Hand-over note: visit to a homeware brand that sells online

They want a robot vacuum for flats with hard floors and short rugs. It must also take their clip-on dry mop plate. Everything goes out by courier, and one return eats the profit on several sales. They plan 40,000 a year at a shop price of €149, so the cleaner may cost €60 to make, without dock and adapter.

What they need:
- It passes under furniture with 115 mm of free height, measures at most 420 mm either way (soft sweeping parts apart), and weighs at most 3.5 kg.
- Rated 24 W, with 900 Pa of suction. It runs for 90 minutes and recharges within 6 hours.
- It holds half a litre of dust, and is emptied with bare hands.
- It drives at 0.2 m/s or more, crosses floor strips 4 mm high, and cleans along skirting boards on either side.
- It must not fall down stairs, whichever way it meets them. It turns away after a light touch at the front, and stops its motors when lifted.
- Hair is their main complaint. Whatever winds it up must come out at home with no more than a screwdriver.
- The daily start is set on the cleaner itself; there is no phone app.
- Boxed, it survives a drop of 0.8 m.
- IEC 60335-2-2 applies.

What it must fit:
- Their dock gives 24 V, 1 A through two sprung contacts, 117 mm apart and 67 mm behind the cleaner's front edge. It sends a 38 kHz infrared beacon, as does the remote.
- Their adapter has a 5.5 x 2.1 mm barrel plug, also 24 V, 1 A.
- The mop plate has two upright hooks, each 2.4 x 11 mm, 180 mm apart.

Processes and suppliers are open.

## Design

**What the flat asks of it**

1. **Loads.** I budget 3.1 kg, or 30.4 N. Rugs resist with perhaps 15% of that and the brushes with 1.5 N, so each of two wheels pushes (4.6 + 1.5)/2 = 3 N. On a 70 mm wheel that is 0.11 N m.

2. **No map.** A laser turret some 25 mm high on a 95 mm roof makes 120 mm, over the limit, and it strains a €60 cost. The cleaner steers by touch and infrared instead. Its highest point is the receiver dome, at 102 mm.

**What goes where**

3. **Three points on the floor.** Two driven wheels, 227 mm apart, turn the body on the spot, and a caster carries the nose. The battery lies in front, so the centre of mass is an estimated 51 mm ahead of the axle and the tail needs no support.

4. **Air runs straight back.** Roller, bin, filter, blower and tail vents follow each other. With a bin drawer in the tail, the dirt would need a duct past the blower, so the bin lies ahead of it and lifts out under a lid.

**Getting dirt off the floor**

5. **A roller as well as suction.** With suction alone I would want about twice the 10 W blower, which leaves 4 W of 24 for everything else. A bristle roller behind a 215 mm mouth does the lifting. It is trimmed to 46 mm with its axis at 22 mm, so the bristles press 1 mm into the floor.

6. **Two side brushes.** The mouth ends 107 mm from the middle and the body at 184. One brush would leave a 77 mm strip unswept on the other side. Each brush sweeps a radius of 84 mm, out to 206.

7. **Belt and gear for the roller.** The motor's 7,100 rpm must fall to about 1,140. One gear pair from 12 teeth of module 0.6 needs 75 teeth, and its 23 mm tip radius would touch the floor. A 15:40 belt and a 12:28 pair give 6.2:1, with only an 8.4 mm pitch radius at the roller. Drag of 1.5 N at 22 mm asks 0.033 N m; the drive is rated at 0.04 and peaks at 0.11.

8. **Side brush drive.** 12:64 and 12:68 give 30:1 and 159 rpm. Drag of 0.3 N at 84 mm asks 0.025 N m against 0.03 rated.

**Wheels that stay down**

9. **Sprung arms.** Fixed wheels lose their grip when the belly rides up on something. Each gear case is therefore an arm, which drops its wheel by 24 mm. A drop also trips an optical switch, which tells the controller that the cleaner has been lifted.

10. **A spring weaker than the weight.** A tyre carries about 30.4 x (148.5 - 51)/148.5/2 = 10 N, or 8.7 N if the mass comes out at 2.7 kg. The spring pulls 4.07 N at 61.6 mm from the pivot, which gives 4.07 x 61.6/43 = 5.8 N at the tyre. Driving adds 3 x 21/43 = 1.5 N, so at 2.7 kg only 1.4 N is left to hold the arm on its stop and the roller at its height. The arm's own weight must still be taken off that; if nothing remains, the spring must be softer. A spring that outdid the tyre's load would float the body and lose that 1 mm.

11. **Gear train.** 12:44, 12:44 and 12:54 give 60.5:1. At 4,500 rpm the wheel turns at 74 rpm, or 0.27 m/s, with 0.2 N m rated. At the 0.5 N m peak the last pair carries 0.5/0.0162 = 31 N, and its nylon pinion sees 31/(4.2 x 0.6 x 0.3) = 41 MPa. Damp nylon yields at about 45, too thin a margin for repeated peaks, so the motor driver's 0.6 A limit must come down or the pair grow wider. With 17.4 N at the tyre and 33 N at the teeth, the inboard bronze bush carries at most (17.4 x 28.6 + 33 x 8)/12.8 = 60 N on 6 x 4 mm, or 2.5 MPa.

**Dust and air**

12. **Bin.** Inside it averages 142 x 75 x 65 mm, or 0.69 litre, less about 0.06 for filter and cover. It is clear SAN, so the owner sees how full it is once it is lifted out. A flap keeps dust in while it is carried.

**Stairs, chairs and dock**

13. **Edges.** Five infrared sensors look down: at the nose, on both flanks and behind both wheels.

14. **Touch.** The bumper slides 4 mm on three guides. One switch could not tell left from right, so two levers uncover two light beams. The outer guide slots are wider, so a knock on one side yaws the bumper and trips that side first. Five forward sensors give early warning.

15. **Dock.** Two receivers on the nose board find the beacon's bearing. The charging plates are 40 x 24 mm, which forgives a crooked approach.

**Power and wires**

16. **Battery.** Four lithium-ion cells give 14.8 V and 2.2 Ah. The charger holds 0.55 A, which puts at most 9.2 W into the cells, well within the 24 W supply. Fuses protect the charging and battery lines, and a rocker cuts every drive.

17. **Leads.** The main board lies above battery and roller, with 27 sockets round its edge. Two sockets take the same plug only if their pin-outs match, so a wrong plug can't put power on a signal pin. The five-core wheel leads have slack for the arms.

**Making 40,000 a year for €60**

- Shells, lid, bumper, housings, gear cases: moulded ABS. Thermoformed shells would need every screw post added. Shell walls are 2.8 and 3 mm, inner ones mostly 2 to 2.4. Most walls have 0.6 to 1° of draft, and faces where mould halves shut on each other 3°.
- Gears: moulded acetal against nylon, so that like doesn't run on like.
- Motor pinions: one hobbed brass part serves all four geared motors.
- Axles and caster stem: cold headed steel. Bushes: sintered bronze.
- Tyres: moulded TPU. Brush arms: TPE moulded over hub and bristles.
- Windows, band and dome: PC. Gaskets, felts and labels: die-cut.
- Bought: motors, blower, battery, belt, filter, bristle tufts, switches, pins and screws. All screws into plastic are 2.9 mm, in two lengths.

**Order of assembly**

1. Build wheel arms, side gearboxes, roller and cleaning head as units.
2. Fit plates, edge sensors and caster to the lower shell.
3. Screw in cleaning head and side gearboxes; lay in the wheel modules, and screw the wheel housings over them.
4. Add levers, front sensors, power panel, bin well, blower and hood.
5. Fit battery, its cover and main board; plug in all leads but the top shell's two.
6. Plug those two in and close the top shell, which carries bumper, keys and display.
7. Add bin, lid, roller, guard and side brushes.

At home, the guard unlatches and the roller tips out without a tool; each side brush has one screw.

**Check against the brief**

- Height 115 mm: met, 102.
- Plan 420 mm: met, 380 long over the bumper's strip and 368 wide; bristles reach 412.
- Mass 3.5 kg: 3.1 estimated, to be weighed.
- 24 W: to be tested. I estimate 1.6 A x 14.8 V = 23.7 W at rated load, but the ratings of the six motors, blower included, add up to 25 W. If it draws more than 24, the controller must slow the roller.
- 90 minutes: to be tested. A mean of 1.4 A gives 94 minutes, but steady rated load only 82. To cover that, the pack must hold 1.6 x 1.5 = 2.4 Ah.
- Recharge in 6 hours: to be tested; 2.2/0.55 = 4 hours plus the final taper.
- 900 Pa: to be tested. The blower is rated for it, but the mouth will see less. Counted at the mouth it is a miss, and a stronger blower would break the 24 W, so I ask the buyer where it counts.
- Half a litre, emptied by hand: met by volume, about 0.6. The filter starts 36 mm above the bin's floor, with about 0.37 litre below it, so how much dust fits before suction fades is to be tested; if too little, the filter's lower edge must rise, which costs filter area, as there is hardly any room above it.
- 0.2 m/s: met, 0.27 at rated motor speed.
- 4 mm strips: to be tested. The lowest hard edge is the guard's ribs, at 5.4 mm, but the 22 mm caster roller carries 10.4 N and needs 10.4 x 8.5/7 = 13 N of push to climb. The wheels are rated for 2 x 0.2/0.035 = 11 N; if peak torque and grip don't carry it over, the caster needs a larger roller.
- Skirting boards on both sides: to be tested.
- Stairs, light touch, stop when lifted: to be tested.
- Hair: missed at the caster, whose pin is pressed in and whose clip is inside, and at the drive wheels, which are pressed on their axles. Roller and side brushes meet it. Before release, the caster, its roller and the drive wheels must be made to come off with no more than a screwdriver; beside the drive wheels there is no room for that yet. The model still has the pressed-in caster pin, the clip inside and the pressed-on drive wheels.
- Start time on the cleaner: not shown. Three keys and a display are there, but the clock behind them isn't in the model yet and must be added.
- Dock, adapter, mop plate: contact places, jack and slots match; docking is to be tested.
- Boxed drop: to be tested. Ribs back the wheel arms, and the spring's loop is closed in on its post.
- IEC 60335-2-2: to be tested.
- €60: not costed. No map, moulded parts, the shared pinion and few screw types serve it.

Trade-off I accept: changing the battery means taking out eighteen screws, and lifting off the top, the main board and the battery's cover, which is workshop work. Two more points stay open. The tread passes the rear edge of its opening with less than 1 mm; if the tolerances add up to more, that edge must move back. The skin under each outboard housing screw is only about 1.3 mm, by estimate; it must be measured, and the screw's ear raised if it is thinner.

To the buyer: do your 900 Pa count at the blower or at the mouth?

design.py (build123d, millimetres) builds the pieces and their assembly, and ends with product, the parts list, where each made piece names the folder of its shop programs. Its other words: bodies: what moves as one, the first standing still; joins: how the copies of a body hold; joints: a tree, each at 0 in the pose drawn; stops: copies that meet at the end of a range; couples: gears, screws, belts and cables; followers: pushed along until they touch; rolls: how it runs on the floor; springs: their two ends; cables: drawn only; order: each copy with the way it comes from, and how far; show: about six seconds of the product at work; along: threaded on before the wire is fixed; limbs: a latch, tab or flap that bends as part of its piece; yearly: how many are made in a year; spec: the ratings, loads, sizes and flows of such a product; drives: what moves each axis. Part 1 of 4:

FILE: design.py
"""Smarttek robot vacuum, standing on the floor: nose toward -y, its left side toward +x."""

import functools
import math

from build123d import *


SIDES = {"left": 1, "right": -1}
CUT = Mode.SUBTRACT
HULL, ROOF, WALL, THIN, RIB = 2.8, 3, 2.4, 2, 1.4  # thickness of lower and top shell, inner mouldings and ribs
DRAFT, FINE, SHUT = 1, 0.6, 3  # degrees on walls, on posts and seats, and where a mould's halves shut on each other
COVE, ROOT_R = 1, 0.5  # radius in the inside corners of walls, and at the roots of ribs and lips
BOSS_D, PILOT_D, CLEAR_D, HEAD_D, EAR_D = 6, 2.3, 3.2, 6.2, 7.6  # for 2.9 thread-forming screws
GRIP = 2.8  # length of a moulded seat that has no draft
POST_Z = 41  # top of the tall posts in the lower shell

# Skin: radii from the middle, every 10 degrees from the nose to the tail
BELLY, TOP = 12, 95
SEAM, LAP = 52, 2  # where the shells meet, and how far they lap
DECK = BELLY + HULL
BELT = [180, 181, 183.5, 187, 189.5, 191, 191, 190, 186, 181, 176.5, 174, 173.5, 174.5, 177, 180.5, 185, 189.5, 191]
BILGE = [18, 18, 18, 18, 18, 18, 22, 28, 34, 35, 33, 30, 32, 34, 36, 36, 36, 35, 34]  # width of the belly's roll
SHOULDER = [30] * len(BELT)  # width of the top's roll

# Belly
PAD_X, PAD_Y, PAD_Z = 131.5, (-86, -39), 8  # raised land round the roller
SLOT_X, SLOT_Y = 109.3, (-85.3, -37.7)  # opening under the guard
PLUG_AT, PLUG_D = (137, -34), 10
PLUG_SEAT, PLUG_TUBE_Z = 3.7, 76  # radius and top of the screw tubes under the plugs
PLATE_AT, PLATE, PLATE_T = (58.5, -122), (40, 24), 0.4
TAB_W, TAB_FOLD = 8, 3  # tabs of the charging plates
GATE_PATCH, GATE_MARK, REAR_PATCH = (24.5, -14, 15.5), (0, 0.5), (20, 110, 148)
LABEL, LABEL_Y, LABEL_TILT, FILM = (40, 20), 160, 4, 0.2
STICKER_AT, STICKER = (39.5, 0.5), (12.5, 9)
MOP_SEAT_X, MOP_SEAT_Y = 90, 33
CLIFFS = [(0, -162, 12.3, 0), (156, -28, 12, -90), (-156, -28, 12, -90), (112, 108, 14, 133), (-112, 108, 14, 47)]  # x, y, z, heading
CLIFF_WINDOW, CLIFF_SEAT = (23, 8), (26.4, 11.4)
CLIFF_SILL, CLIFF_FLANGE, CLIFF_BOARD_Z, CLIFF_SCREW, CLIFF_EYE = 2, 1.2, 11, 19.5, 4.3
CLIFF_BOARD = (-13, 23.5, -6, 6)
BOARD_T = 1.6
GUSSETS, FLOOR_RIBS = [98, 125, 150, 165], ([-42, 0, 42], [28, 62, 104])  # degrees from the nose; x and y

# Drive wheels; places on the arms are (y, z) from the axle
AXLE, TRACK, TYRE_D, TYRE_W, TREAD_ROWS, TREAD_H, BLOCK, BLOCK_PITCH = (32, 35), 227, 70, 27, 18, 1.5, 4.5, 9.5
RIM_R, SIDEWALL_R = 31, 24
OPENING = [(95, -5, 8), (146.5, -5, 20), (146.5, 70, 24), (95, 70, 8)]  # the tread swings back as the arm drops, and clears its rear edge
CASE_X, CASE_WALL, CASE_SPLIT, CASE_ROOM = 129.3, 2.1, 7, 10.8
CASE_R, CASE_BOSS_R, CASE_BOSS_H = 19.6, 12.5, 16.4
PIVOT, PIVOT_D, PIVOT_PIN, SLEEVE_L, DROP = (-11, 21), 4, 65, 24, 31
ARM_PIVOT = (PIVOT[0] - AXLE[0], PIVOT[1] - AXLE[1])
WHEEL_STAGES = [(0.6, 12, 54), (0.6, 12, 44), (0.5, 12, 44)]  # module, pinion, wheel, from the axle to the motor
WHEEL_LEVELS = [(2.7, 6.9), (7.3, 10.3), (2.7, 5.7)]  # faces of those wheels, from the case's back
MOTOR_HEADING = 145
CASE_SCREWS, CASE_EAR = [(18.5, -13.7), (-28, -7.4)], 12.8
HOOK, TOP_SCREW, TOP_EAR = (-33, 47), (-12, 33), 10  # the top screw lies low, to pass the ride stop
TOE_L, TOE_R, TOE_W, SLEEVE_D = 18.5, 1.8, 7, 8.2
FLAG_R, FLAG_ANGLES = 60, (102, 113)  # the flag leaves the drop switch when the wheel is 19 mm down
AXLE_D, AXLE_HEX, AXLE_ENDS, AXLE_KNURL = 6, 7.5, (-27.3, 14.4), (-26, -8)
AXLE_SEAT, AXLE_SHOULDER = 5, -4.8  # the knurled end passes freely through the bush; the hub is pressed home against the shoulder
BUSH = (6.05, 10, 4)  # bore, outside, length
BAY = [(86, -28, 6), (146, -28, 4), (150, 14, 40), (150, 74, 27), (86, 74, 8)]  # wheel housing
BAY_SCREWS, BAY_TOP, BAY_SLOPE = [(116, -32.3), (100, 78.3), (154.3, 20)], 82.5, [(25, 82.5), (74, 62)]
BAY_LIFTS = [0, 0, 1.3]  # of those screws: the outboard one stands on a thicker ear, as the belly rolls up under its pilot
LEAD_WINDOW = (84, 99, -2, 18)  # x and y of the way out for the motor's lead
DROP_SWITCH = (130.3, -13, 85.3)
ARM_SPRING = dict(wire=0.55, outer=7.2, coils=36, free=33)
SPRING_W, HOOK_D, HOOK_TIP, SPRING_ANCHOR, ANCHOR_BAR = 4.7, 5.8, 3, (80, 61), (76.5, 79.5)  # its loops lie round a post of the arm and a bar of the housing
SPRING_SLOT, SPRING_X = 57, CASE_X + SPRING_W  # end of the slot in the housing's roof
BAY_TAIL, TAIL_TOP = (SPRING_X - 7.5, SPRING_X + 7.5, 63, 84.5), 62.5  # the housing's tail, which carries the bar

# Motors: diameter, length, shaft diameter and length, screw size and pitch
MOTOR_370, MOTOR_310, MOTOR_385 = (24.4, 30.8, 2, 7, 3, 17), (24.4, 19, 2, 7, 3, 17), (27.7, 38, 2.3, 14, 2.5, 16)
PINION_Z, PINION_BORE = (2.5, 6.5), 2  # from the motor's face; reamed, for the shaft's knurl to cut into
KNURL_H = 0.02  # of the ridges on the motors' shafts
SHIFT, BACKLASH, END_PLAY = 0.3, 0.05, 0.2  # profile shift of the pinions; play of each gear's teeth and ends
PIN_D, PIN_L, PIN_FOOT = 2, 14, 1.4  # gear pins, trapped between blind seats
PIN_TOP = PIN_L - PIN_FOOT + 0.1
GEAR_HUB, AXLE_HUB = 4.4, 11.6  # the gears run against bosses of their hubs' size, which keep the gates on their flat faces clear
PIN_SLOT = 0.2  # a slot takes up so much scatter each way between the seats of gear case and cover
TUFT_GRIP = 0.1  # oversize of a tuft in its hole

# Side brushes; places on the gearbox are measured from the brush toward the motor
BRUSH_AT, BRUSH_R, BRUSH_TURN = (122, -106), 84, {"left": -12, "right": 4}
HUB_D, HUB_Z, HUB_WAIST, HUB_TOP, HUB_WEB, HUB_RECESS = 26, 8, 11.5, 16, 12, 7.4
ARM_R, ARM_W, ARM_T, ARM_Z, ARM_RING, TUFT_TILT = 27, 6, 3.2, 4.1, 17, 15  # soft arms, whose ends point the tufts at the floor
SIDE_TUFT_ROOT, ARM_KEYS = (4, 1.4, 6), (2.4, 7.4)  # width, thickness and depth of a tuft in its arm; size and radius of the keys in the hub
DISH_D, DISH_Z = 42, 17
SIDE_Z, SIDE_HEADING, SIDE_H, SIDE_HEX = 21, 205, 10.2, 6.6
SIDE_STAGES, SIDE_LEVEL = [(0.5, 12, 68), (0.5, 12, 64)], (6.7, 9.5)  # and the faces of the first wheel
SIDE_SCREWS, FLANGE_T = [(-24, 0), (36, 19.7), (36, -19.7)], 1.7

# Caster
CASTER_Y, CASTER_WELL_D, CASTER_D, CASTER_W, CASTER_TRAIL, CASTER_PIN = -128, 49.5, 22, 22, 11.5, (2.5, 32)
PIN_NOTCH = (28, 5)  # in the cheeks, round the pin
CARRIER = [(7.5, -10, 15.5, 9.5), (10, -7, 18, 14), (14, -3.5, 21, 19), (19, -0.7, 22.8, 22.2), (25, 0, 23.5, 23.5)]  # z, middle y, half sizes
CARRIER_TOP, CASTER_CEILING, SOCKET_TOP, STEM_D, STEM_GRIP = 31, 32.5, 42, 4, 6.5

# Roller, chamber and guard
ROLLER, CORE_D, CORE_BORE, CORE_L, ROLLER_L, FLANGE_D = (-61.5, 22), 18, 5, 194, 208, 25
ROLLER_D, ROLLER_BITE = 46, 1  # the bristles are trimmed to reach so far below the floor, which bends them
TUFT_PITCH, TUFT_COUNT, TUFT_ROWS, TUFT_TWIST = 4.46, 22, 4, 2.2  # from the middle to each end; twist in degrees a mm
TUFT_D, TUFT_TIP, TUFT_DEPTH = 2.2, 4.4, 5  # the holes are blind
SHELL_GATE, SHELL_GATE_D = (111.5, ROLLER[0]), 4  # the guard's end hides it
GUARD_X, GUARD_Z, MOUTH_X, MOUTH_Y, BARS_X, GUARD_REAR = 114.5, 6, 107.5, (-80.5, -42.5), [22.3, 67], -22.5
LATCH_X, LATCH_W, LATCH_Y, LEDGE_Z, LUG_X, LUG_W, LUG_Z = 75, 15, -15.5, 16.5, 85, 12, 12
CHAMBER_R, CHAMBER_X, CHAMBER_Z = 23.5, 111.5, 14.8
CHAMBER_SCREWS = [(60, -91.5), (-60, -91.5), (50, -31.5), (-50, -31.5)]
DUCT_X, DUCT_Z, DUCT_WALL = 30, (31, 47), 3
ROLLER_LEVEL = (2.4, 6)  # faces of the roller's gear, whose gate clears the pulley's flange
ROLLER_STAGE, PULLEYS, BELT_PITCH, BELT_SPAN, BELT_W = (0.6, 12, 28), (15, 40), 2, 29.4, (8, 13)
GROOVE, BELT_TAKE_UP = (0.76, 0.56, 0.66), 0.7  # 2GT groove: depth, half width at flank and mouth; the motor slides so far each way to tension the belt
DRIVE_H, DRIVE_R, DRIVE_SCREWS, COUNTER_PIN = 15, 11.4, [(20.7, 6), (-20.7, 6)], (3, 18)
PEG, DOG, DOG_R, DOG_L = 4.2, 10, 2, 4.5  # the square dog that drives the roller is pressed on a square peg of its gear
DOG_LAND, DOG_PLAY, ROLLER_TILT = (0.7, 3.2), 0.25, 6.5  # it is crowned, so that the roller tips out
SPIGOT_D = 14  # of the drive case and the end cap, in the chamber's end walls

# Bin and air path
WELL_X, WELL_Y, WELL_Z, WELL_R, LEAN = 72, (-5, 72), (17, 86.6), 8, 3  # inside at its floor; all its walls lean out
BIN_Z, BIN_GAP = (19, 86), 1
BIN_GATE, GATE_DIMPLE = (0, sum(WELL_Y) / 2), (12, 0.7)  # the well's floor is dimpled under the bin's gate
WELL_SCREWS, WELL_LUG = [(81.5, 55), (-81.5, 55), (30, -14.5), (-30, -14.5)], 6.4
FLAP_ROOT, FLAP_SWING = 7, 60
FILTER_X, FILTER_Z, FILTER_T, FILTER_PRESS = 50, (57, 81), 12, 0.5
FRAME_RIM, FRAME_BACK, FRAME_EAR, WEDGE_X = 1.6, 1, 5, 54.5  # the filter's frame wedges into two rails, so far from the middle
COVER_Z, COVER_SEAL, COVER_LIP = 88.2, 3, 9  # underside of the bin's cover, its foam seal and its stiffening lip
COVER_HINGE, KNUCKLE_X, KNUCKLE_R, KNUCKLE_BORE, COVER_PIN = (78, BIN_Z[1]), 61, 3, 1.98, (2, 10)  # its grooves grip the knuckle, its plain ends turn in the ears
CATCH_Z, CATCH_W, CATCH_TAB, CATCH_GRIP, CATCH_SWING = 70, 10, 20, 0.9, 5.5  # one latch in front, which a thumb lifts
REED_AT, REED_LOBE = (-55, 12), 5  # the bin's magnet stands over one blade of the reed
BLOWER_AT, BLOWER_R, BLOWER_Z, BLOWER_EYE, OUTLET = (-25, 120), 36, (33, 51.9), 30, (14, 36, 38)
BLOWER_EARS, MOUNT_T = [(-42, 0), (36.4, -21), (-14.4, 39.5)], 1.5
HOOD_LEGS, GASKET_T, GASKET_SEAT = [(-64, 96), (52, 100)], 3, 2.1
EXHAUST_Y, EXHAUST_X, EXHAUST_PRESS, VENTS, VENT_W, VENT_PITCH, VENT_Z = 178, 26, 0.3, 9, 3.9, 5.5, 36

# Bumper
BUMPER_TRAVEL, BUMPER_GAP, BUMPER_T, BUMPER_Z, BUMPER_END, BROW = 4, 0.8, 2.2, 20, -68.7, 24
STRIP_Z, STRIP_T, BAND_Z, BAND_T = (23, 31), 2, (37, 51), 1.8  # rubber strip and infrared band
GUIDES, TONGUE_Z, TONGUE_W, GUIDE_D, GUIDE_H = [(0, -163), (120, -124), (-120, -124)], 66, 16, 6, 3.2
LEVER_AT, LEVER_TIP, LEVER_ELBOW, LEVER_FLAG, LEVER_R = (30, -158), (24, -17), (24, -4), (13, -2), 2.5
FLAG_COVER, GUIDE_YAW = 0.75, 0.8  # how far a lever's flag, which moves 2, reaches past the beam; side play of the outer guides
LEVER_PAD = 4  # from the elbow to the face that the spring presses
LEVER_STOP, LEVER_LEAD = (47, -164.6), 1.2  # a rib holds the lever within 1 degree of its place until the bumper slides down its chamfer
LEVER_SPRING, LEVER_SEAT_Y, LEVER_SWITCH_Z = dict(wire=0.4, outer=5.5, coils=8, free=19.5), -143, 31
EYE_ANGLES, EYE_INSET, EYE_BOARD, NOSE_BOARD = [0, 27, -27, 62, -62], 30, (-9, 9, -29, 4.5), (-19, 19, -29, 4.5)  # obstacle boards
EYE_HOLDER, EYE_TUNNEL, EYE_PEGS, EYE_PEG_D = (-8, 8, -29, -10.7), (4.2, 3.2), [(0, -19), (0, -26)], 2  # a tunnel's size at the lens and at its mouth
EYE_VIEW, DOCK_EYE, DOCK_VIEW = 8.5, (14, -20), (10.5, 24)  # half width of an eye's window; the dock's receivers and their windows

# Top
LID = [(104, -37, 0.5), (104, 92, 120), (0, 178, 70), (-104, 92, 120), (-104, -37, 0.5)]
LID_FLOOR, LID_T, LID_GAP, LID_MAGNET, FINGER_NOTCH = 89, 3, 0.6, (0, 134), (-14, 14, 150, 168, 5)
HINGE, HINGE_W, HINGE_D = (-34, TOP), 8, 4
PANEL = [(104, -42, 3), (-104, -42, 3), (-104, -114, 50), (0, -167, 150), (104, -114, 50)]
PANEL_T, DOME_AT, DOME_D, DOME_R, HEIGHT = 1, (0, -132), 16, 1, 102
DOME_CONE, DOME_CAP = 4, (12, 0.5)  # depth of the cone mirror, which stands above the bumper's brow, and the disc that keeps it clean
KEYS, KEY_D, DISPLAY_AT, DISPLAY_WINDOW = [(-26, -61), (0, -61), (26, -61)], 14, (0, -91), (44, 18)
DISPLAY_BOARD, DISPLAY_SCREWS, DISPLAY_Z = (-48, 48, -112, -47), [(43, -52), (-43, -52), (43, -107), (-43, -107)], 81.4
ROOF_RIBS = [12, 30, 58, 72, 88, 104, 121, 135, 150, 165]  # degrees from the nose
SHELL_SCREWS = [(36, -135), (-36, -135), (52, -19), (-52, -19), (82, 86), (-82, 86)]

# Battery, main board and power panel
BATTERY, BATTERY_Y, BATTERY_Z, BATTERY_SCREW = (133, 37, 19), -101.5, 38, (74, -96)
MAIN_BOARD, MAIN_Z = (-65, 65, -127, -44), 68
MAIN_FRONT, MAIN_REAR = [(58, -112), (-58, -112)], [(58, -56), (-58, -56)]
SOCKET_ROWS = {  # round the main board: the way the mouths face, from the nose, and their places along that edge
    0: {"right outer eye": -57, "right eye": -47, "plates": -29, "right bump": -20, "receiver": -11, "nose eye": 1, "nose cliff": 13, "left bump": 22, "left eye": 47, "left outer eye": 57},
    90: {"left brush": -104, "battery": -94.5, "rocker": -84, "jack": -75.4, "roller": -67.5},
    180: {"left cliff": 58, "left drop": 48, "left wheel": 36, "left rear cliff": 24, "display": 0, "right rear cliff": -24, "right wheel": -36, "right drop": -48, "right cliff": -58},
    270: {"blower": -69, "reed": -80, "right brush": -104}}
CLIFF_SOCKET, EYE_SOCKET, EYE_LEDS, SOCKET_H = 8.5, -7.5, (4.5, -14.5), 2.6
POWER_X, POWER_Y, POWER_W, POWER_Z, ROCKER_Y, JACK_Y = 173, -42, 44, 32, 7.5, -12


# ---------------------------------------------------------------- sketches and features

def polar(r, degrees, about=(0, 0)):
    return (about[0] + r * math.cos(math.radians(degrees)), about[1] + r * math.sin(math.radians(degrees)))


def slope(degrees):
    return math.tan(math.radians(degrees))


def pair(x, y):
    return [(x, y), (-x, y)]


def wrap(circles, grow=0):
    """The face inside a band laid anticlockwise round circles (x, y, r); a negative r is a hollow corner."""
    circles = [(x, y, r + grow) for x, y, r in circles]
    ways = [math.degrees(math.atan2(b[1] - a[1], b[0] - a[0]) - math.acos((a[2] - b[2]) / math.dist(a[:2], b[:2])))
            for a, b in zip(circles, circles[1:] + circles[:1])]
    edges = []
    for k, (x, y, r) in enumerate(circles):
        come, go, after = ways[k - 1], ways[k], circles[(k + 1) % len(circles)]
        if r:
            half = (go - come) % 360 / 2 if r > 0 else -((come - go) % 360) / 2
            edges.append(Edge.make_three_point_arc(*(polar(r, a, (x, y)) for a in (come, come + half, go))))
        edges.append(Edge.make_line(polar(r, go, (x, y)), polar(after[2], go, after)))
    return Face(Wire(edges))


def outline(corners, grow=0):
    """The face inside corners (x, y) or (x, y, radius), moved out by grow."""
    points = [Vector(*c[:2]) for c in corners]
    if sum(a.cross(b).Z for a, b in zip(points, points[1:] + points[:1])) < 0:
        points, corners = points[::-1], corners[::-1]
    circles = []
    for k, p in enumerate(points):
        come, go = (p - points[k - 1]).normalized(), (points[(k + 1) % len(points)] - p).normalized()
        out = Vector(come.Y + go.Y, -come.X - go.X) / (1 + come.dot(go))
        bend = math.copysign(1, come.cross(go).Z)
        r = bend * max(corners[k][2] + bend * grow, 0.4) if len(corners[k]) > 2 and corners[k][2] else 0
        centre = p + out * (grow - r)
        circles.append((centre.X, centre.Y, r))
    return wrap(circles)


def rect(x0, x1, y0, y1, r=0, grow=0):
    return outline([(x0, y0, r), (x1, y0, r), (x1, y1, r), (x0, y1, r)], grow)


def tile(at, w, h, r=0):
    return rect(at[0] - w / 2, at[0] + w / 2, at[1] - h / 2, at[1] + h / 2, r)


def disc(d, at=(0, 0)):
    return Face(Wire.make_circle(d / 2, Plane((at[0], at[1], 0))))


def discs(d, places):
    return [disc(d, at) for at in places]


def link(a, b, d):
    return wrap([(*a, d / 2), (*b, d / 2)])


def oblong(length, width, grow=0):
    return link(((width - length) / 2, 0), ((length - width) / 2, 0), width + 2 * grow)


def hexagon(flats):
    return outline([polar(flats / math.sqrt(3), 60 * k) for k in range(6)])


def flipped(corners, side):
    return [(side * c[0], *c[1:]) for c in corners]


def teeth(module, count, shift):
    """A spur gear's outline, 20 degrees, with a tooth along +x."""
    pitch, angle = module * count / 2, math.radians(20)
    base, tip, root = pitch * math.cos(angle), pitch + module * (1 + shift), pitch - module * (1.25 - shift)
    involute = lambda a: math.tan(a) - a
    half = lambda r: math.degrees((math.pi / 2 + 2 * shift * math.tan(angle)) / count - BACKLASH / 2 / pitch + involute(angle) - involute(math.acos(min(base / r, 1))))
    foot = max(base, root)
    flank, edges = (foot, (foot + tip) / 2, tip), []
    for k in range(count):
        at = 360 * k / count
        edges += [Edge.make_three_point_arc(*(polar(r, at + way * half(r)) for r in flank)) for way in (-1, 1)]
        edges.append(Edge.make_line(polar(tip, at - half(tip)), polar(tip, at + half(tip))))
        gap = [at + half(foot), at + 360 / count - half(foot)]
        edges.append(Edge.make_line(polar(root, gap[0]), polar(root, gap[1])))
        edges += [Edge.make_line(polar(root, a), polar(foot, a)) for a in gap if foot > root]
    return Face(Wire(edges))


def pulley_r(count):
    """Outside radius of a 2GT pulley."""
    return count * BELT_PITCH / 2 / math.pi - 0.25


def pulley_teeth(count):
    r, (depth, flank, lip), edges = pulley_r(count), GROOVE, []
    half = math.degrees(math.asin(lip / r))
    for at in (360 * k / count for k in range(count)):
        sides = [polar(way * flank, at + 90, polar(r - depth + flank, at)) for way in (-1, 1)]
        edges += [Edge.make_line(polar(r, at - half), sides[0]), Edge.make_three_point_arc(sides[0], polar(r - depth, at), sides[1]), Edge.make_line(sides[1], polar(r, at + half))]
        edges.append(Edge.make_three_point_arc(polar(r, at + half), polar(r, at + 180 / count), polar(r, at + 360 / count - half)))
    return Face(Wire(edges))


def pad(faces, z0, z1, draft=DRAFT, mode=Mode.ADD, on=Plane.XY, r=0):
    """Extrudes sketches from z0, where they have their size, to z1; the draft narrows them on the way, and r rounds the edges at z1."""
    solids = []
    for face in faces if isinstance(faces, list) else [faces]:
        face = face if face.normal_at().Z > 0 else -face
        solid = Solid.extrude_taper(face, (0, 0, abs(z1 - z0)), draft) if draft else Solid.extrude(face, (0, 0, abs(z1 - z0)))
        solid = solid.fillet(r, solid.edges().group_by(Axis.Z)[-1]) if r else solid
        solids.append((solid if z1 > z0 else solid.mirror(Plane.XY)).moved(on.offset(z0).location))
    return solids if mode == Mode.PRIVATE else add(solids, mode=mode)


def pocket(faces, z0, z1, draft=DRAFT, on=Plane.XY, r=0):
    pad(faces, z0, z1, draft, CUT, on, r)


def notch_room(size, floor, mouth):
    """A notch that measures size (x0, x1, y0, y1) at its floor, and leans open toward its mouth."""
    return pad(rect(*size, 0, abs(mouth - floor) * slope(SHUT)), mouth, floor, SHUT, Mode.PRIVATE)[0]


def pierce(faces, z0, z1, on=Plane.XY):
    pad(faces, z0, z1, 0, CUT, on)


def roots(part):
    """The sharp inside edges of a part, where its ribs and posts stand on its walls."""
    sides = {}
    for face in part.faces():
        for edge in face.edges():
            sides.setdefault(edge, []).append(face.normal_at(edge @ 0.5))
    sharp = {edge: normals[0] - normals[-1] for edge, normals in sides.items() if normals[0].get_angle(normals[-1]) > 40}
    return ShapeList(edge for edge, way in sharp.items() if part.is_inside(edge @ 0.5 + way * 0.05))


def turned(profile, places=((0, 0),), mode=Mode.ADD, on=Plane.XY):
    """Revolves corners (r, z) about z at each place."""
    solid = Solid.revolve(Plane.XZ * outline(profile), 360, Axis.Z)
    add([solid.moved(on.location * Pos(*at)) for at in places], mode=mode)


def bore(d, z0, z1, places=((0, 0),), lead=0.3, on=Plane.XY, mode=CUT, draft=0):
    """Holes from z0 to z1, with a lead-in at z0; a draft widens them toward z0."""
    way, mouth = math.copysign(1, z1 - z0), d / 2 + abs(z1 - z0) * slope(draft)
    turned([(0, z0), (mouth + lead, z0), (mouth, z0 + way * lead), (d / 2, z1), (0, z1)], places, mode, on)


def pilots(places, z0, z1, on=Plane.XY, mode=CUT):
    """Cored holes for thread-forming screws, which enter at z0."""
    bore(PILOT_D + 0.1 - 2 * abs(z1 - z0) * slope(FINE), z0, z1, places, on=on, mode=mode, draft=FINE)


def seat(d, z0, z1, at=(0, 0)):
    """A cored seat that is parallel where it grips, at its far end z1, and has a lead-in at z0."""
    way = math.copysign(1, z1 - z0)
    mouth = d / 2 + max((abs(z1 - z0) - GRIP) * slope(FINE), 0.03)
    turned([(0, z0), (mouth + 0.3, z0), (mouth, z0 + way * 0.3), (d / 2, z1 - way * GRIP), (d / 2, z1), (0, z1)], [at], CUT)


def posts(places, top, foot, d=BOSS_D, on=Plane.XY):
    """Screw bosses that measure d at their top."""
    turned([(0, foot), (d / 2 + abs(top - foot) * slope(FINE), foot), (d / 2, top), (0, top)], places, on=on)


def lathe_pin(d, z0, z1, end=0.2):
    return [(0, z0), (d / 2 - end, z0), (d / 2, z0 + end), (d / 2, z1 - end), (d / 2 - end, z1), (0, z1)]


SIDEWAYS, LENGTHWAYS = Plane.YZ, Plane.XZ  # sketches (y, z) along +x, and (x, z) along -y


# ---------------------------------------------------------------- skin

def ring(z=0, inset=0, radii=BELT):
    """The body's outline at height z."""
    points = [(*polar(r - inset, 10 * k - 90), z) for k, r in enumerate(radii + radii[-2:0:-1])]
    points = points[18:] + points[:18]
    return Wire([Edge.make_spline(points, periodic=True, parameters=list(range(len(points) + 1)))])


def belt_at(degrees):
    """The body's radius so many degrees from the nose."""
    k, part = divmod(abs(degrees) / 10, 1)
    return BELT[int(k)] * (1 - part) + BELT[int(k) + 1] * part


def roll(flat, rim, widths, inset):
    """Sections from a flat face round its rolled edge to the rim."""
    start, sections = flat + math.copysign(1, rim - flat) * inset, []
    for s in (k / 10 for k in range(11)):
        near, far = 3 * s * (1 - s) ** 2, 3 * s * s * (1 - s)
        radii = [r - (w - inset) * ((1 - s) ** 3 + 0.3 * near) - 0.9 * far for r, w in zip(BELT, widths)]
        sections.append(ring(start + (rim - start) * (0.015 * near + 0.15 * far + s ** 3), inset, radii))
    return sections


@functools.cache
def lower_skin(inset=0, rim=SEAM + LAP):
    return Solid.make_loft(roll(BELLY, rim, BILGE, inset))


@functools.cache
def upper_skin(inset=0, rim=SEAM):
    return Solid.make_loft(roll(TOP, rim, SHOULDER, inset))


@functools.cache
def bumper_skin(out):
    """The top's shoulder, grown by out and carried down past the belt."""
    skirt = [ring(z, -out) for z in (SEAM - 12, SEAM - 24, SEAM - 36)]
    return Solid.make_loft(roll(TOP, SEAM, SHOULDER, -out) + skirt).moved(Pos(0, -BUMPER_TRAVEL))


def band(inner, outer):
    """A sketch between two outlines, each so far outside the belt."""
    return Face(ring(0, -outer), [ring(0, -inner)])


# ---------------------------------------------------------------- frames and worked-out places

def across(x, at, side=1, turn=0):
    """A frame at (y, z) whose z points outboard."""
    return Plane((side * x, *at), (0, *polar(1, turn)), (side, 0, 0)).location


def upright(at, z, turn=0):
    return Location((at[0], at[1], z), (0, 0, turn))


def inverted(at, z, turn=0):
    return upright(at, z, turn) * Rot(180, 0, 0)


def spans(stages):
    """Distances of a gear train's shafts from its output."""
    return [sum(m * (a + b) / 2 for m, a, b in stages[:k + 1]) for k in range(len(stages))]


def phases(stages, heading, first):
    """The turn of each shaft of a train, from the output on, at which its teeth mesh."""
    turns = [first]
    for _, small, large in stages:
        turns.append(heading + 180 - (180 - large * (heading - turns[-1])) / small)
    return turns


def on_arm(at):
    return (AXLE[0] + at[0], AXLE[1] + at[1])


def side_frame(side):
    return upright((side * BRUSH_AT[0], BRUSH_AT[1]), SIDE_Z, 90 + side * (SIDE_HEADING - 90))


def plan(place):
    return (place.position.X, place.position.Y)


def wall_y(y, z, way):
    """Where a wall of the bin well, at y on its floor, has leant to at height z."""
    return y + way * (z - BIN_Z[0]) * slope(LEAN)


def well_plan(z, grow=0):
    return rect(-WELL_X, WELL_X, *WELL_Y, WELL_R, grow + (z - BIN_Z[0]) * slope(LEAN))


def mouth(way, z):
    """The plane on which a duct's gasket lies at height z; its normal points into the bin."""
    y = wall_y(WELL_Y[way > 0], z, way) + way * (GASKET_SEAT - BIN_GAP)
    return Plane((0, y, z), (way, 0, 0), (0, -way, slope(LEAN)))


WHEEL_SHAFTS = [polar(r, MOTOR_HEADING) for r in spans(WHEEL_STAGES)]
SIDE_SHAFTS = [(r, 0) for r in spans(SIDE_STAGES)]
COUNTERSHAFT = (0, spans([ROLLER_STAGE])[0])
ROLLER_MOTOR = (0, COUNTERSHAFT[1] + BELT_SPAN)
DRIVE_TOP_SCREW = (0, ROLLER_MOTOR[1] + 18)
DRIVE_GATE = (0, DRIVE_TOP_SCREW[1] + 3.1)  # case and cover are gated on their top ears, which stand free
CLIFF_FRAMES = [upright(c, c[2], c[3]) for c in CLIFFS]
EYE_FRAMES = [upright(polar(belt_at(a) - EYE_INSET, a - 90), POST_Z, a) for a in EYE_ANGLES]
EYE_HALVES = [NOSE_BOARD[1]] + [EYE_BOARD[1]] * 4
BIN_MAGNET = (REED_AT[0], REED_AT[1] + REED_LOBE)
SIDE_POSTS = [plan(side_frame(side) * Pos(*at)) for side in SIDES.values() for at in SIDE_SCREWS]
BAY_POSTS = [at for side in SIDES.values() for at in flipped(BAY_SCREWS, side)]
BLOWER_POSTS = [(BLOWER_AT[0] + x, BLOWER_AT[1] + y) for x, y in BLOWER_EARS]
LEVER_X = LEVER_AT[0] + LEVER_TIP[0]
LEVER_SWITCH = (LEVER_AT[0] + LEVER_FLAG[0], LEVER_AT[1] + LEVER_FLAG[1])
SWITCH_EAR, SWITCH_BASE, SWITCH_W = 10.5, 2.7, 6  # slotted optical switch
LEVER_SWITCH_POSTS = pair(LEVER_SWITCH[0] + SWITCH_EAR, LEVER_SWITCH[1])
TALL_POSTS = SHELL_SCREWS + HOOD_LEGS + pair(*BATTERY_SCREW) + [plan(f) for f in EYE_FRAMES[1:]]
TOE_STOP = polar(TOE_L, 180 - DROP, PIVOT)[1] + TOE_R
SOCKETS = {name: ((at, MAIN_BOARD[2]), (MAIN_BOARD[1], at), (at, MAIN_BOARD[3]), (MAIN_BOARD[0], at))[turn // 90] + (turn,) for turn, row in SOCKET_ROWS.items() for name, at in row.items()}
# Two JST sockets take the same plug only if they have the same pin-out: XH for the battery line, EH for 24 V, ZE for switches and receiver, PH for the rest
SERIES = {"battery": "XH", "rocker": "XH", "jack": "EH", "plates": "EH"} | {name: "ZE" for name in SOCKETS if name.endswith(("bump", "drop", "receiver", "reed"))}
ZE_STAGGER = 3.7  # the odd pins of a JST ZE socket stand so much further in
POWER_FOOT = POWER_W - 2 * (SEAM - POWER_Z) * slope(SHUT)  # the power panel's frame narrows with its notch
PIN_X = 84  # inner end of the pivot pin
LABEL_PLANE = Plane((0, LABEL_Y, BELLY + 0.9), (1, 0, 0), (0, -slope(LABEL_TILT), 1))
SHELL_SEAT = POST_Z + WALL
DOME_EDGE = (HINGE[0] - DOME_AT[1] - DOME_D / 2 + 0.2 + DOME_R, HEIGHT - DOME_R - TOP)  # centre of its rounding, from the hinge
LID_SWING = round(180 - math.degrees(math.atan2(*DOME_EDGE[::-1]) + math.asin(DOME_R / math.hypot(*DOME_EDGE))), 1)  # it folds over until it lies on the dome
PANEL_HOLES = [(DOME_D + 0.3, DOME_AT), *((KEY_D + 0.6, at) for at in KEYS), *((PLUG_D + 0.4, at) for at in SHELL_SCREWS[:2])]
HINGE_X = LID[0][0] - HINGE_W
BIN_FRONT, BIN_REAR = wall_y(WELL_Y[0], BIN_Z[1], -1) + BIN_GAP, wall_y(WELL_Y[1], BIN_Z[1], 1) - BIN_GAP  # at its rim
COVER_SWING = round(135 + LEAN - math.degrees(math.acos((COVER_HINGE[0] - BIN_REAR) / KNUCKLE_R / math.sqrt(2))), 1)  # the knuckles' corners meet the bin
WELL_POCKETS = [((-CATCH_TAB / 2 - 2.5, CATCH_TAB / 2 + 2.5, BIN_FRONT - 7.2, 0), CATCH_Z - 8),  # plan and floor of the room for the bin's latch and hinges
                *(((s * FILTER_X, s * (KNUCKLE_X + 6.5), WELL_Y[1] - 4, COVER_HINGE[0] + 4.5), BIN_Z[1] - 10) for s in SIDES.values())]


# ---------------------------------------------------------------- shells

def belly_pad(inset):
    """The raised land round the roller, which slopes back into the belly."""
    corners = lambda x, y0, y1, r, z: Pos(0, 0, z) * rect(-x, x, y0, y1, r)
    return [corners(PAD_X - inset * 0.3, PAD_Y[0] + inset * 0.35, PAD_Y[1] - inset * 0.25, 8, PAD_Z + inset),
            corners(PAD_X + 10 - inset * 0.3, PAD_Y[0] - 7.5 + inset * 0.35, PAD_Y[1] + 12 - inset * 0.25, 16, PAD_Z + 6 + inset)]


def dish(grow):
    return [(0, BELLY - 1 + grow * 0.8), (DISH_D / 2 + 0.9 + grow, BELLY - 1 + grow * 0.8), (DISH_D / 2 - 4.5 + grow * 0.45, DISH_Z + grow, HULL / 2 + grow), (0, DISH_Z + grow)]


def bay_tails(grow):
    return [rect(s * BAY_TAIL[0], s * BAY_TAIL[1], *BAY_TAIL[2:], 3, grow) for s in SIDES.values()]


def wall_fittings():
    """What stands on the roll of the belly, trimmed to the middle of its wall."""
    foot = BELLY + 0.5
    with BuildPart() as fittings:
        turned(dish(WALL), pair(*BRUSH_AT))
        pad(bay_tails(0.1), foot, PIVOT[1], FINE)  # collars under the wheel housings' tails
        pocket(bay_tails(-WALL), PIVOT[1], foot, FINE)
        pierce([outline(flipped(BAY, s), -WALL / 2) for s in SIDES.values()], foot, PIVOT[1])
        with Locations(*CLIFF_FRAMES):  # towers of the cliff sensors
            pad(oblong(*CLIFF_SEAT, 2), 0.5, CLIFF_BOARD_Z - 2)
            pad(link((CLIFF_SCREW - 2.6, 0), (CLIFF_SCREW, 0), BOSS_D), 0.5, CLIFF_BOARD_Z, FINE)
        # grooves for the power panel
        ends = [POWER_Y + way * (POWER_W / 2 + 3) for way in (1, -1)]
        pad([rect(POWER_X - 4.6, POWER_X + 2.6, y - 2.7, y + 2.7) for y in ends], foot, SEAM - 4, FINE)
        pad([Rot(0, 0, s * a - 90) * rect(belt_at(a) - 16, belt_at(a) + 2, -1.1, 1.1) for a in GUSSETS for s in SIDES.values()], foot, SEAM - 6, FINE)
        pad([rect(s * EXHAUST_X, s * (EXHAUST_X + 2.2), EXHAUST_Y, BELT[-1]) for s in SIDES.values()], foot, SEAM - 6, FINE)  # cheeks of the exhaust duct
        pad([rect(x - 1.1, x + 1.1, -BELT[0], y) for x, y in pair(*LEVER_STOP)], foot, POST_Z + 3, FINE)  # rests of the levers
        for frame, half in zip(EYE_FRAMES, EYE_HALVES):  # jambs that aim the obstacle boards
            pad([rect(s * (half - 0.6), s * (half + 2), -EYE_INSET - 4, -EYE_INSET + 8) for s in (1, -1)], foot - POST_Z, 3, FINE, on=Plane(frame))
        add(lower_skin(1.2), mode=Mode.INTERSECT)
    return fittings.part


def roller_slot(grow=0):
    """The opening under the guard; the notch at its idle end lets the roller's cap out."""
    (y0, y1), y, notch, half = SLOT_Y, ROLLER[0], -CHAMBER_X - 0.4, SPIGOT_D / 2 + 0.5
    return outline([(SLOT_X, y0, 1), (SLOT_X, y1, 1), (-SLOT_X, y1, 1), (-SLOT_X, y + half), (notch, y + half), (notch, y - half), (-SLOT_X, y - half), (-SLOT_X, y0, 1)], grow)


def floor_fittings():
    """Posts, collars and ribs that stand on the flat of the belly."""
    foot, low, caster = DECK - 0.1, BELLY + 0.5, [(0, CASTER_Y)]
    with BuildPart() as fittings:
        # collars of the wheel bays, with saddles for the pivot pins
        pad([outline(flipped(BAY, s), 0.1) for s in SIDES.values()], foot, PIVOT[1], FINE)
        pocket([outline(flipped(BAY, s), -WALL) for s in SIDES.values()], PIVOT[1], low, FINE)
        saddles = [(PIN_X - 2.2, BAY[0][0] + 1), (CASE_X - SLEEVE_L - 2.2, CASE_X - SLEEVE_L - 0.15), (CASE_X + CASE_ROOM + THIN + 0.15, 144.1), (146.6, PIN_X + PIVOT_PIN + 2.2)]
        pad([rect(s * a, s * b, PIVOT[0] - 3.6, PIVOT[0] + 3.6) for a, b in saddles for s in SIDES.values()], foot, PIVOT[1], FINE)
        pad([link(at, (at[0] - math.copysign(dx, at[0]), at[1] + dy), BOSS_D) for at, (dx, dy) in zip(BAY_POSTS, [(0, 2.4), (0, -2.4), (2.4, 0)] * 2)], DECK - 1, PIVOT[1], FINE)
        well = CASTER_WELL_D / 2 + WALL
        turned([(0, low), (well + 2, low), (well + 2, DECK), (well - 0.05, DECK, HULL / 2), (well - 0.4, CASTER_CEILING + WALL, 2), (0, CASTER_CEILING + WALL)], caster)
        posts(caster, SOCKET_TOP, CASTER_CEILING, 8.6)
        pad([rect(-SLOT_X, SLOT_X, *SLOT_Y, 0, THIN), tile((-CHAMBER_X, ROLLER[0]), 4.8, SPIGOT_D + 5)], PAD_Z + 2.2, CHAMBER_Z, FINE)  # seat of the chamber
        posts(TALL_POSTS, POST_Z, foot)
        posts([plan(EYE_FRAMES[0])], POST_Z, CASTER_CEILING + 1)
        posts(pair(*LEVER_AT), POST_Z, foot, 7.6)
        posts(SIDE_POSTS, SIDE_Z + SIDE_H - FLANGE_T, foot)
        posts(CHAMBER_SCREWS, ROLLER[1], low - 0.6)
        posts(BLOWER_POSTS, BLOWER_Z[0] - MOUNT_T, foot, 7)
        posts(pair(*PLUG_AT), PLUG_TUBE_Z, low, 9.2)
        posts(pair(*PLUG_AT), BELLY + 3.4, low, PLUG_D + 3.6)
        # seats of the bumper's switches and springs
        posts(LEVER_SWITCH_POSTS, LEVER_SWITCH_Z, foot)
        pad([tile(at, 2 * SWITCH_EAR - 4, RIB + 0.4) for at in pair(LEVER_SWITCH[0] + 1, LEVER_SWITCH[1])], foot, LEVER_SWITCH_Z, FINE)
        forks = pair(LEVER_SWITCH[0] - 4.5, LEVER_SWITCH[1])  # they keep the switches from turning
        pad([tile(at, THIN, SWITCH_W + 4) for at in forks], foot, LEVER_SWITCH_Z + 2.5, FINE)
        pocket([tile(at, 4, SWITCH_W + 0.4) for at in forks], LEVER_SWITCH_Z + 2.5, LEVER_SWITCH_Z, 3)
        pad([tile(at, 10, 7.4, 1) for at in pair(LEVER_X, LEVER_SEAT_Y - 1.4)], foot, POST_Z + 5, FINE)
        pocket([rect(x - 3.1, x + 3.1, y - 7, y + 0.04) for x, y in pair(LEVER_X, LEVER_SEAT_Y)], POST_Z + 5, low, FINE)
        pad([rect(x - 1, x + 1, y - 4, y + 1) for x, y in pair(LEVER_X, LEVER_SEAT_Y)], foot, POST_Z - 1.3, FINE)
        # cradles of the battery and the exhaust duct, and the grid that stiffens the floor under the bin well
        pad([tile(at, THIN + 0.2, BATTERY[1] - 8) for at in pair(32, BATTERY_Y - 3)], foot, BATTERY_Z, FINE)
        pad(tile((0, BLOWER_AT[1] + OUTLET[2] - 3), 20, THIN), foot, BLOWER_Z[0] - 1.5, FINE)
        pad([*(rect(x - RIB / 2, x + RIB / 2, -4, 132) for x in FLOOR_RIBS[0]), *(rect(-66, 66, y - RIB / 2, y + RIB / 2) for y in FLOOR_RIBS[1])], foot, WELL_Z[0], FINE)
        pad([rect(x - LATCH_W / 2 - 2, x + LATCH_W / 2 + 2, y - 1, y + 7) for x, y in pair(LATCH_X, LATCH_Y)], foot, LEDGE_Z, FINE)  # ledges for the guard's latches
    return fittings.part


def rim_notches():
    """For the sensors, the levers, the exhaust and the power panel."""
    with BuildPart() as notches:
        for frame, half in zip(EYE_FRAMES, EYE_HALVES):
            add(frame * notch_room((-half - 0.15, half + 0.15, -EYE_INSET - 4, -EYE_INSET + 9), 0, SEAM + 3 - POST_Z))
        add([notch_room((x - 4.75, x + 4.75, y - 7, y + 7), POST_Z - 0.6, SEAM + 3) for x, y in pair(LEVER_X, -175)])
        pad([tile((VENT_PITCH * (k - VENTS // 2), BELT[-1] - 3), VENT_W, 14) for k in range(VENTS)], SEAM + 3, VENT_Z, SHUT)
        add(notch_room((POWER_X - 0.25, POWER_X + 15, POWER_Y - POWER_FOOT / 2 - 0.3, POWER_Y + POWER_FOOT / 2 + 0.3), POWER_Z - 0.1, SEAM + 3))
    return notches.part.solids()


def lower_shell_openings():
    with BuildPart() as tools:
        # roller, wheels, mop seats, caster and side brushes
        pad(roller_slot(), PAD_Z - 1, CHAMBER_Z + 1, FINE)
        pad([outline(flipped(OPENING, s)) for s in SIDES.values()], BELLY - 3, PIVOT[1] - 2, FINE)
        pad([tile(at, 2.8, 11.5) for at in pair(MOP_SEAT_X, MOP_SEAT_Y)], PAD_Z, DECK + 1, FINE)
        turned([(0, BELLY - 1), (CASTER_WELL_D / 2, BELLY - 1), (CASTER_WELL_D / 2 - 0.4, CASTER_CEILING, 1), (STEM_D / 2 + 0.4, CASTER_CEILING),
                (STEM_D / 2 + 0.1, CASTER_CEILING + 0.3), (STEM_D / 2 + 0.1, SOCKET_TOP), (0, SOCKET_TOP)], [(0, CASTER_Y)])
        turned(dish(0), pair(*BRUSH_AT))
        pad(discs(DISH_D + 2.4, pair(*BRUSH_AT)), PAD_Z - 1, BELLY - 0.8, 5)
        pad(discs(13, pair(*BRUSH_AT)), DISH_Z - 1, SIDE_Z, 0)
        with Locations(*CLIFF_FRAMES):
            pad(oblong(*CLIFF_SEAT, 0.3), CLIFF_BOARD_Z + 0.1, CLIFF_SILL)
            pad(tile((0, 0), 3.6, CLIFF_SEAT[1] + 1.5), CLIFF_BOARD_Z + 0.1, CLIFF_SILL)  # grooves for the gates of window and holder
            pad(oblong(*CLIFF_WINDOW, 0.18), -3, CLIFF_SILL + 1)
            pilots([(CLIFF_SCREW, 0)], CLIFF_BOARD_Z, CLIFF_SILL + 0.2, mode=Mode.ADD)
        # charging plates, and the screw tubes under the plugs
        pad([tile(at, PLATE[0] + 0.4, PLATE[1] + 0.4, 0.3) for at in pair(*PLATE_AT)], BELLY - 1, BELLY + PLATE_T, 0)
        pad([tile((x, y + way * (PLATE[1] / 2 + 0.65)), TAB_W + 0.6, 1.5) for x, y in pair(*PLATE_AT) for way in (1, -1)], BELLY - 1, DECK + 1, 0)
        ledge = PLUG_TUBE_Z - WALL
        turned([(0, PAD_Z), (PLUG_D / 2 + 0.1, PAD_Z), (PLUG_D / 2 + 0.1, BELLY + 1.2), (PLUG_SEAT, BELLY + 1.2), (PLUG_SEAT, BELLY + 1.2 + GRIP), (HEAD_D / 2 - 0.1, ledge), (CLEAR_D / 2, ledge),
                (CLEAR_D / 2, PLUG_TUBE_Z), (0, PLUG_TUBE_Z)], pair(*PLUG_AT))
        # windows, finger dips and lug seats of the guard
        pad([rect(x - LATCH_W / 2 - 0.5, x + LATCH_W / 2 + 0.5, GUARD_REAR - 2.4, y + 0.25) for x, y in pair(LATCH_X, LATCH_Y)], BELLY - 1, LEDGE_Z + 1, FINE)
        pad([rect(x - LATCH_W / 2 - 0.2, x + LATCH_W / 2 + 0.2, y - 2, y + 5.4, 1) for x, y in pair(LATCH_X, LATCH_Y)], BELLY - 0.5, LEDGE_Z - HULL, 10)
        pad([rect(x - LUG_W / 2 - 0.4, x + LUG_W / 2 + 0.4, y - 3.6, y + 1) for x, y in pair(LUG_X, SLOT_Y[0])], LUG_Z - 0.1, CHAMBER_Z + 1, 0)
        # shallow fields: the gate's patch with its ring, the rear patch and the label's seat
        pad([rect(-x, x, y0, y1, 1.5) for x, y0, y1 in (GATE_PATCH, REAR_PATCH)], BELLY - 1, BELLY + 0.4, 0)
        turned([(4.6, BELLY), (6.4, BELLY), (6.1, BELLY + 0.9), (4.9, BELLY + 0.9)], [GATE_MARK])
        pad(tile((0, 0), LABEL[0] + 1.6, LABEL[1] + 1.6, 1.5), -3, 0, 8, on=LABEL_PLANE)
        add(rim_notches())
        pad(tile((POWER_X - THIN / 2, POWER_Y), THIN + 1, POWER_W + 7.2), SEAM - 3, POWER_Z - 2, FINE)
        # seats of the housings' tails and the pivot pins, notches for the arms' toes, and the screws' pilots
        pad(bay_tails(0.3), PIVOT[1] + 3, PIVOT[1])
        for s in SIDES.values():
            pad(disc(PIVOT_D + 0.04, PIVOT), s * (PIN_X - 0.2), s * (PIN_X + PIVOT_PIN + 0.2), 0, on=SIDEWAYS)
            pad(rect(s * (CASE_X - TOE_W - 0.6), s * (CASE_X + 2.6), BAY[0][1] - 1, BAY[0][1] + 3), PIVOT[1] + 1, PIVOT[1] - TOE_R - 1.4)
        for places, top, bottom in [(TALL_POSTS + pair(*LEVER_AT), POST_Z, DECK), ([plan(EYE_FRAMES[0])], POST_Z, CASTER_CEILING), (SIDE_POSTS, SIDE_Z + SIDE_H - FLANGE_T, DECK + 1),
                                    (CHAMBER_SCREWS, ROLLER[1], DECK - 0.4), (BLOWER_POSTS, BLOWER_Z[0] - MOUNT_T, DECK + 1), (LEVER_SWITCH_POSTS, LEVER_SWITCH_Z, DECK + 1)]:
            pilots(places, top, bottom, mode=Mode.ADD)
        for at, lift in zip(BAY_SCREWS, BAY_LIFTS):
            pilots(pair(*at), PIVOT[1], DECK - 1.5 + lift, mode=Mode.ADD)
    return tools.part


def make_lower_shell():
    with BuildPart() as shell:
        add(lower_skin())
        loft(belly_pad(0), ruled=True)
        with Locations(*CLIFF_FRAMES):  # flat lands for the cliff windows
            pad(oblong(*CLIFF_WINDOW, 8.5), 7.5, 0.02, 36)
        pad([rect(s * (MOP_SEAT_X - 4.5), s * (MOP_SEAT_X + 10), MOP_SEAT_Y - 21, MOP_SEAT_Y + 21, 5) for s in SIDES.values()], BELLY + 0.5, BELLY - 2.2, 45)
        add(lower_skin(HULL, SEAM + LAP + 0.5), mode=CUT)
        with BuildPart(mode=CUT):  # the land's hollow, which spares the brushes' dishes
            loft(belly_pad(WALL), ruled=True)
            pocket(discs(DISH_D + 2 * WALL + 2.4, pair(*BRUSH_AT)), PAD_Z, DISH_Z)
        pierce(band(-1.35, 2), SEAM, SEAM + LAP + 1)  # lap for the top shell
        add(wall_fittings())
        add(floor_fittings())
        add(lower_shell_openings(), mode=CUT)
    return shell.part

def make_top_shell():
    ceiling, floor, guide_z = TOP - 1, LID_FLOOR - WALL, TONGUE_Z + GUIDE_H
    hinges = pair(HINGE_X + HINGE_W / 2 + 0.2, HINGE[0])
    with BuildPart() as shell:
        add(upper_skin())
        add(upper_skin(ROOF, SEAM - 0.5), mode=CUT)
        pierce(band(-4, -1.15), SEAM - 1, SEAM + LAP + 0.2)
        pad(outline(LID, LID_GAP + WALL), ceiling, floor)
        pad(outline(PANEL, 2.5), ceiling, TOP - PANEL_T - WALL)
        pad(rect(*FINGER_NOTCH, WALL), TOP - 2, floor)
        posts(SHELL_SCREWS, POST_Z, ceiling, 9.2)
        posts(pair(*PLUG_AT), PLUG_TUBE_Z, ceiling)
        posts(DISPLAY_SCREWS, DISPLAY_Z + BOARD_T, ceiling)
        posts([LID_MAGNET], LID_FLOOR - 4.6, floor + 1, 9.4)
        pad([tile(at, HINGE_W + 3.4, 7.8, 1) for at in hinges], floor + 1, floor - 5, FINE)
        with BuildPart():
            posts(GUIDES, guide_z, ceiling, 8.6)
            pad([Rot(0, 0, s * a - 90) * rect(belt_at(a) - 20, belt_at(a) + 2, -1, 1) for a in ROOF_RIBS for s in SIDES.values()], ceiling, TONGUE_Z + 4, FINE)
            add(upper_skin(1.2), mode=Mode.INTERSECT)
        # the lid's recess, with the bin's opening, hinge seats and a finger notch
        pocket(outline(LID, LID_GAP), TOP + 0.5, LID_FLOOR)
        pierce([well_plan(floor), *(rect(*size, 1) for size, _ in WELL_POCKETS)], floor - 1, LID_FLOOR + 1)
        pocket([tile(at, HINGE_W + 0.4, 4.8) for at in hinges], LID_FLOOR + 0.1, floor - 6, FINE)
        pocket(rect(*FINGER_NOTCH), TOP + 0.5, LID_FLOOR)
        bore(6.05, LID_FLOOR, LID_FLOOR - 3, [LID_MAGNET])
        pierce(discs(CLEAR_D, WELL_SCREWS), floor - 1, LID_FLOOR + 1)
        # the panel's recess, with windows for display, keys and receiver
        pierce(outline(PANEL, 0.2), TOP - PANEL_T, TOP + 1)
        pierce([tile(DISPLAY_AT, *DISPLAY_WINDOW, 2), disc(DOME_D + 0.3, DOME_AT), *discs(KEY_D + 0.6, KEYS)], LID_FLOOR, TOP)
        turned([(0, POST_Z), (CLEAR_D / 2, POST_Z), (CLEAR_D / 2, SHELL_SEAT), (HEAD_D / 2, SHELL_SEAT), (HEAD_D / 2 + 0.55, TOP), (0, TOP)], SHELL_SCREWS, CUT)
        pocket([rect(x - TONGUE_W / 2 - 0.8, x + TONGUE_W / 2 + 0.8, y - 42, y - 6) for x, y in GUIDES], SEAM - 1, guide_z + 0.4)
        pilots(pair(*PLUG_AT), PLUG_TUBE_Z, TOP - WALL)
        pilots(DISPLAY_SCREWS, DISPLAY_Z + BOARD_T, TOP - WALL)
        pilots(GUIDES, guide_z, TOP - 6)
    return shell.part


def make_lid():
    y, z = HINGE[0], TOP - LID_T
    with BuildPart() as lid:
        pad(outline(LID), z, TOP, 0)
        fillet(lid.edges().group_by(Axis.Z)[-1], 1.5)
        pierce(rect(-110, 110, y - 4, y + 4), z - 1, TOP + 1)
        pad(outline([(y - LID_T, z, LID_T - 0.2), (y + 4, z), (y + 4, TOP), (y - LID_T, TOP)]), -HINGE_X, HINGE_X, 0, on=SIDEWAYS)
        with BuildPart():  # rim that rests in the recess
            pad(outline(LID, -1.5), z, LID_FLOOR)
            pocket(outline(LID, -1.5 - RIB), LID_FLOOR, z)
            pierce(rect(-110, 110, y - 4, y + 12), LID_FLOOR - 1, z)
        pocket(rect(-WELL_X, WELL_X, 0, WELL_Y[1], 10), z, z + 0.6, 45)
        for s in SIDES.values():
            pad(disc(2 * LID_T + 0.4, HINGE), s * (HINGE_X - 12), s * HINGE_X, 0, on=SIDEWAYS)
            pad(disc(HINGE_D, HINGE), s * HINGE_X, s * (HINGE_X + HINGE_W - 1), 0, on=SIDEWAYS)
        posts([LID_MAGNET], LID_FLOOR + 0.2, z + 0.5, 9)
        bore(6.05, LID_FLOOR + 0.2, LID_FLOOR + 3.2, [LID_MAGNET])
    return lid.part


def make_hinge_block():
    foot, catch = LID_FLOOR - HINGE[1], LID_FLOOR - WALL - 5.1 - HINGE[1]
    half = [(3.35, 3.5, 3.2), (3.35, foot), (2.15, foot), (2.15, catch), (3, catch), (3, catch - 0.4), (1.9, catch - 2.4), (1, catch - 2.4), (1, foot - 0.4)]
    with BuildPart() as block:
        pad(outline(half + flipped(half, -1)[::-1]), 0, HINGE_W - 0.2, FINE)
        bore(HINGE_D + 0.2, 0, HINGE_W)
    return block.part


def make_face_panel():
    with BuildPart() as panel:
        extrude(outline(PANEL), PANEL_T)
        pierce([disc(*hole) for hole in PANEL_HOLES], 0, PANEL_T)
    return panel.part


def make_keypad():
    z0, z1, (x, y) = DISPLAY_Z + BOARD_T, TOP - PANEL_T - WALL, KEYS[-1]
    with BuildPart() as keypad:
        pad(tile((0, y), 2 * x + 22, 22, 4), z0, z1)
        pocket(tile((0, y), 2 * x + 19, 19, 2.5), z0, z1 - 1.2)
        turned([(0, z1 - 1), (KEY_D / 2, z1 - 1), (KEY_D / 2 - 0.1, TOP + 1.2, 1), (0, TOP + 1.2)], KEYS)
        turned([(2, z1 - 2), (KEY_D / 2 - 1.5, z1 - 2), (KEY_D / 2 - 1.7, TOP - 0.8), (2.2, TOP - 0.8)], KEYS, CUT)
        pad(discs(4, KEYS), z1 - 1.2, z0 + 5.3)
    return keypad.part


def make_receiver_dome():
    """Level light from all round is reflected totally at the hollow cone, and runs down the pipe to the receiver's lens."""
    z, r, (cap_d, cap_t) = TOP - PANEL_T - WALL, DOME_D / 2, DOME_CAP
    rim, pipe = HEIGHT - cap_t, TOP - 0.8
    apex = rim - DOME_CONE
    with BuildPart() as dome:
        turned([(r - 1.5, z - 1.2), (r + 2.5, z - 1.2), (r + 2.5, z), (r, z), (r - 0.2, HEIGHT, DOME_R), (cap_d / 2 + 0.1, HEIGHT), (cap_d / 2 + 0.1, rim), (DOME_CONE, rim), (0, apex),
                (0, pipe), (DOME_CONE / 2, pipe, 5), (DOME_CONE, pipe + 1.2), (DOME_CONE + 0.1, apex), (r - 1.65, apex)])
    return dome.part


def make_dome_cap():
    return sheet_piece(disc(DOME_CAP[0]), DOME_CAP[1])


def bumper_front(out):
    return ring(0, -out).moved(Pos(0, -BUMPER_TRAVEL))


def guide_slots():
    """The outer slots are wider, so that a knock on one side yaws the bumper and trips that side's lever first."""
    return [tile((x, y - BUMPER_TRAVEL / 2), GUIDE_D + 2 * GUIDE_YAW, GUIDE_D + BUMPER_TRAVEL, GUIDE_D / 2) if x else link((x, y), (x, y - BUMPER_TRAVEL), GUIDE_D) for x, y in GUIDES]


def bumper_windows():
    """Behind the band, as (x, z): each spans its sensor's view where this crosses the wall of the bumper at rest."""
    spans = [(s * DOCK_VIEW[0], s * DOCK_VIEW[1]) for s in SIDES.values()]
    for frame, a in zip(EYE_FRAMES, EYE_ANGLES):
        wall = EYE_INSET + BUMPER_GAP + BUMPER_TRAVEL * math.cos(math.radians(a))
        edges = [plan(frame * Pos(u, -v))[0] for u in (-EYE_VIEW, EYE_VIEW) for v in (wall, wall + BUMPER_T)]
        spans.append((min(edges), max(edges)))
    return [rect(*span, BAND_Z[0] + 3.5, BAND_Z[1] - 2.5, 1) for span in spans]


def make_bumper():
    end = BUMPER_END - BUMPER_TRAVEL
    with BuildPart() as bumper:
        add(bumper_skin(BUMPER_GAP + BUMPER_T))
        add(bumper_skin(BUMPER_GAP), mode=CUT)
        pad(rect(-200, 200, -200, end), BUMPER_Z, HEIGHT, 0, Mode.INTERSECT)
        pierce(Face(bumper_front(-BROW)), SEAM, HEIGHT)
        with BuildPart():  # guide tongues and the ribs that push the levers
            for x, y in GUIDES:
                pad(tile((x, TONGUE_Z + GUIDE_H / 2), TONGUE_W, GUIDE_H + 0.1), -y + 36, -y - 7, FINE, on=LENGTHWAYS)
            tip = LEVER_AT[1] + LEVER_TIP[1] - LEVER_R
            pad([tile(at, 8, THIN + 0.2) for at in pair(LEVER_X, POST_Z + 1.5)], 190, -tip, FINE, on=LENGTHWAYS)
            add(bumper_skin(BUMPER_GAP + 1), mode=Mode.INTERSECT)
        pierce(guide_slots(), TONGUE_Z - 1, TONGUE_Z + GUIDE_H + 1)
        pierce(bumper_windows(), 190, -end + 3, LENGTHWAYS)
    return bumper.part


def facing(heights, thickness, end, draft=0):
    """A strip that lies on the bumper's face."""
    face = BUMPER_GAP + BUMPER_T + 0.03
    with BuildPart() as strip:
        pad(Face(bumper_front(face + thickness), [bumper_front(face)]), BUMPER_Z, SEAM + 1, 0)
        pad(rect(-200, 200, *heights), -end, 200, draft, Mode.INTERSECT, LENGTHWAYS)
    return strip.part


def make_bumper_strip():
    return facing(STRIP_Z, STRIP_T, BUMPER_END - BUMPER_TRAVEL - 1)


def make_bumper_band():
    return facing(BAND_Z, BAND_T, BUMPER_END - BUMPER_TRAVEL - 3, FINE)


def make_guide_bush():
    with BuildPart() as bush:
        turned([(CLEAR_D / 2, 0), (GUIDE_D / 2 - 0.35, 0), (GUIDE_D / 2 - 0.05, 0.3), (GUIDE_D / 2 - 0.05, GUIDE_H), (5.5, GUIDE_H), (5.5, GUIDE_H + 1.6), (CLEAR_D / 2, GUIDE_H + 1.6)])
    return bush.part
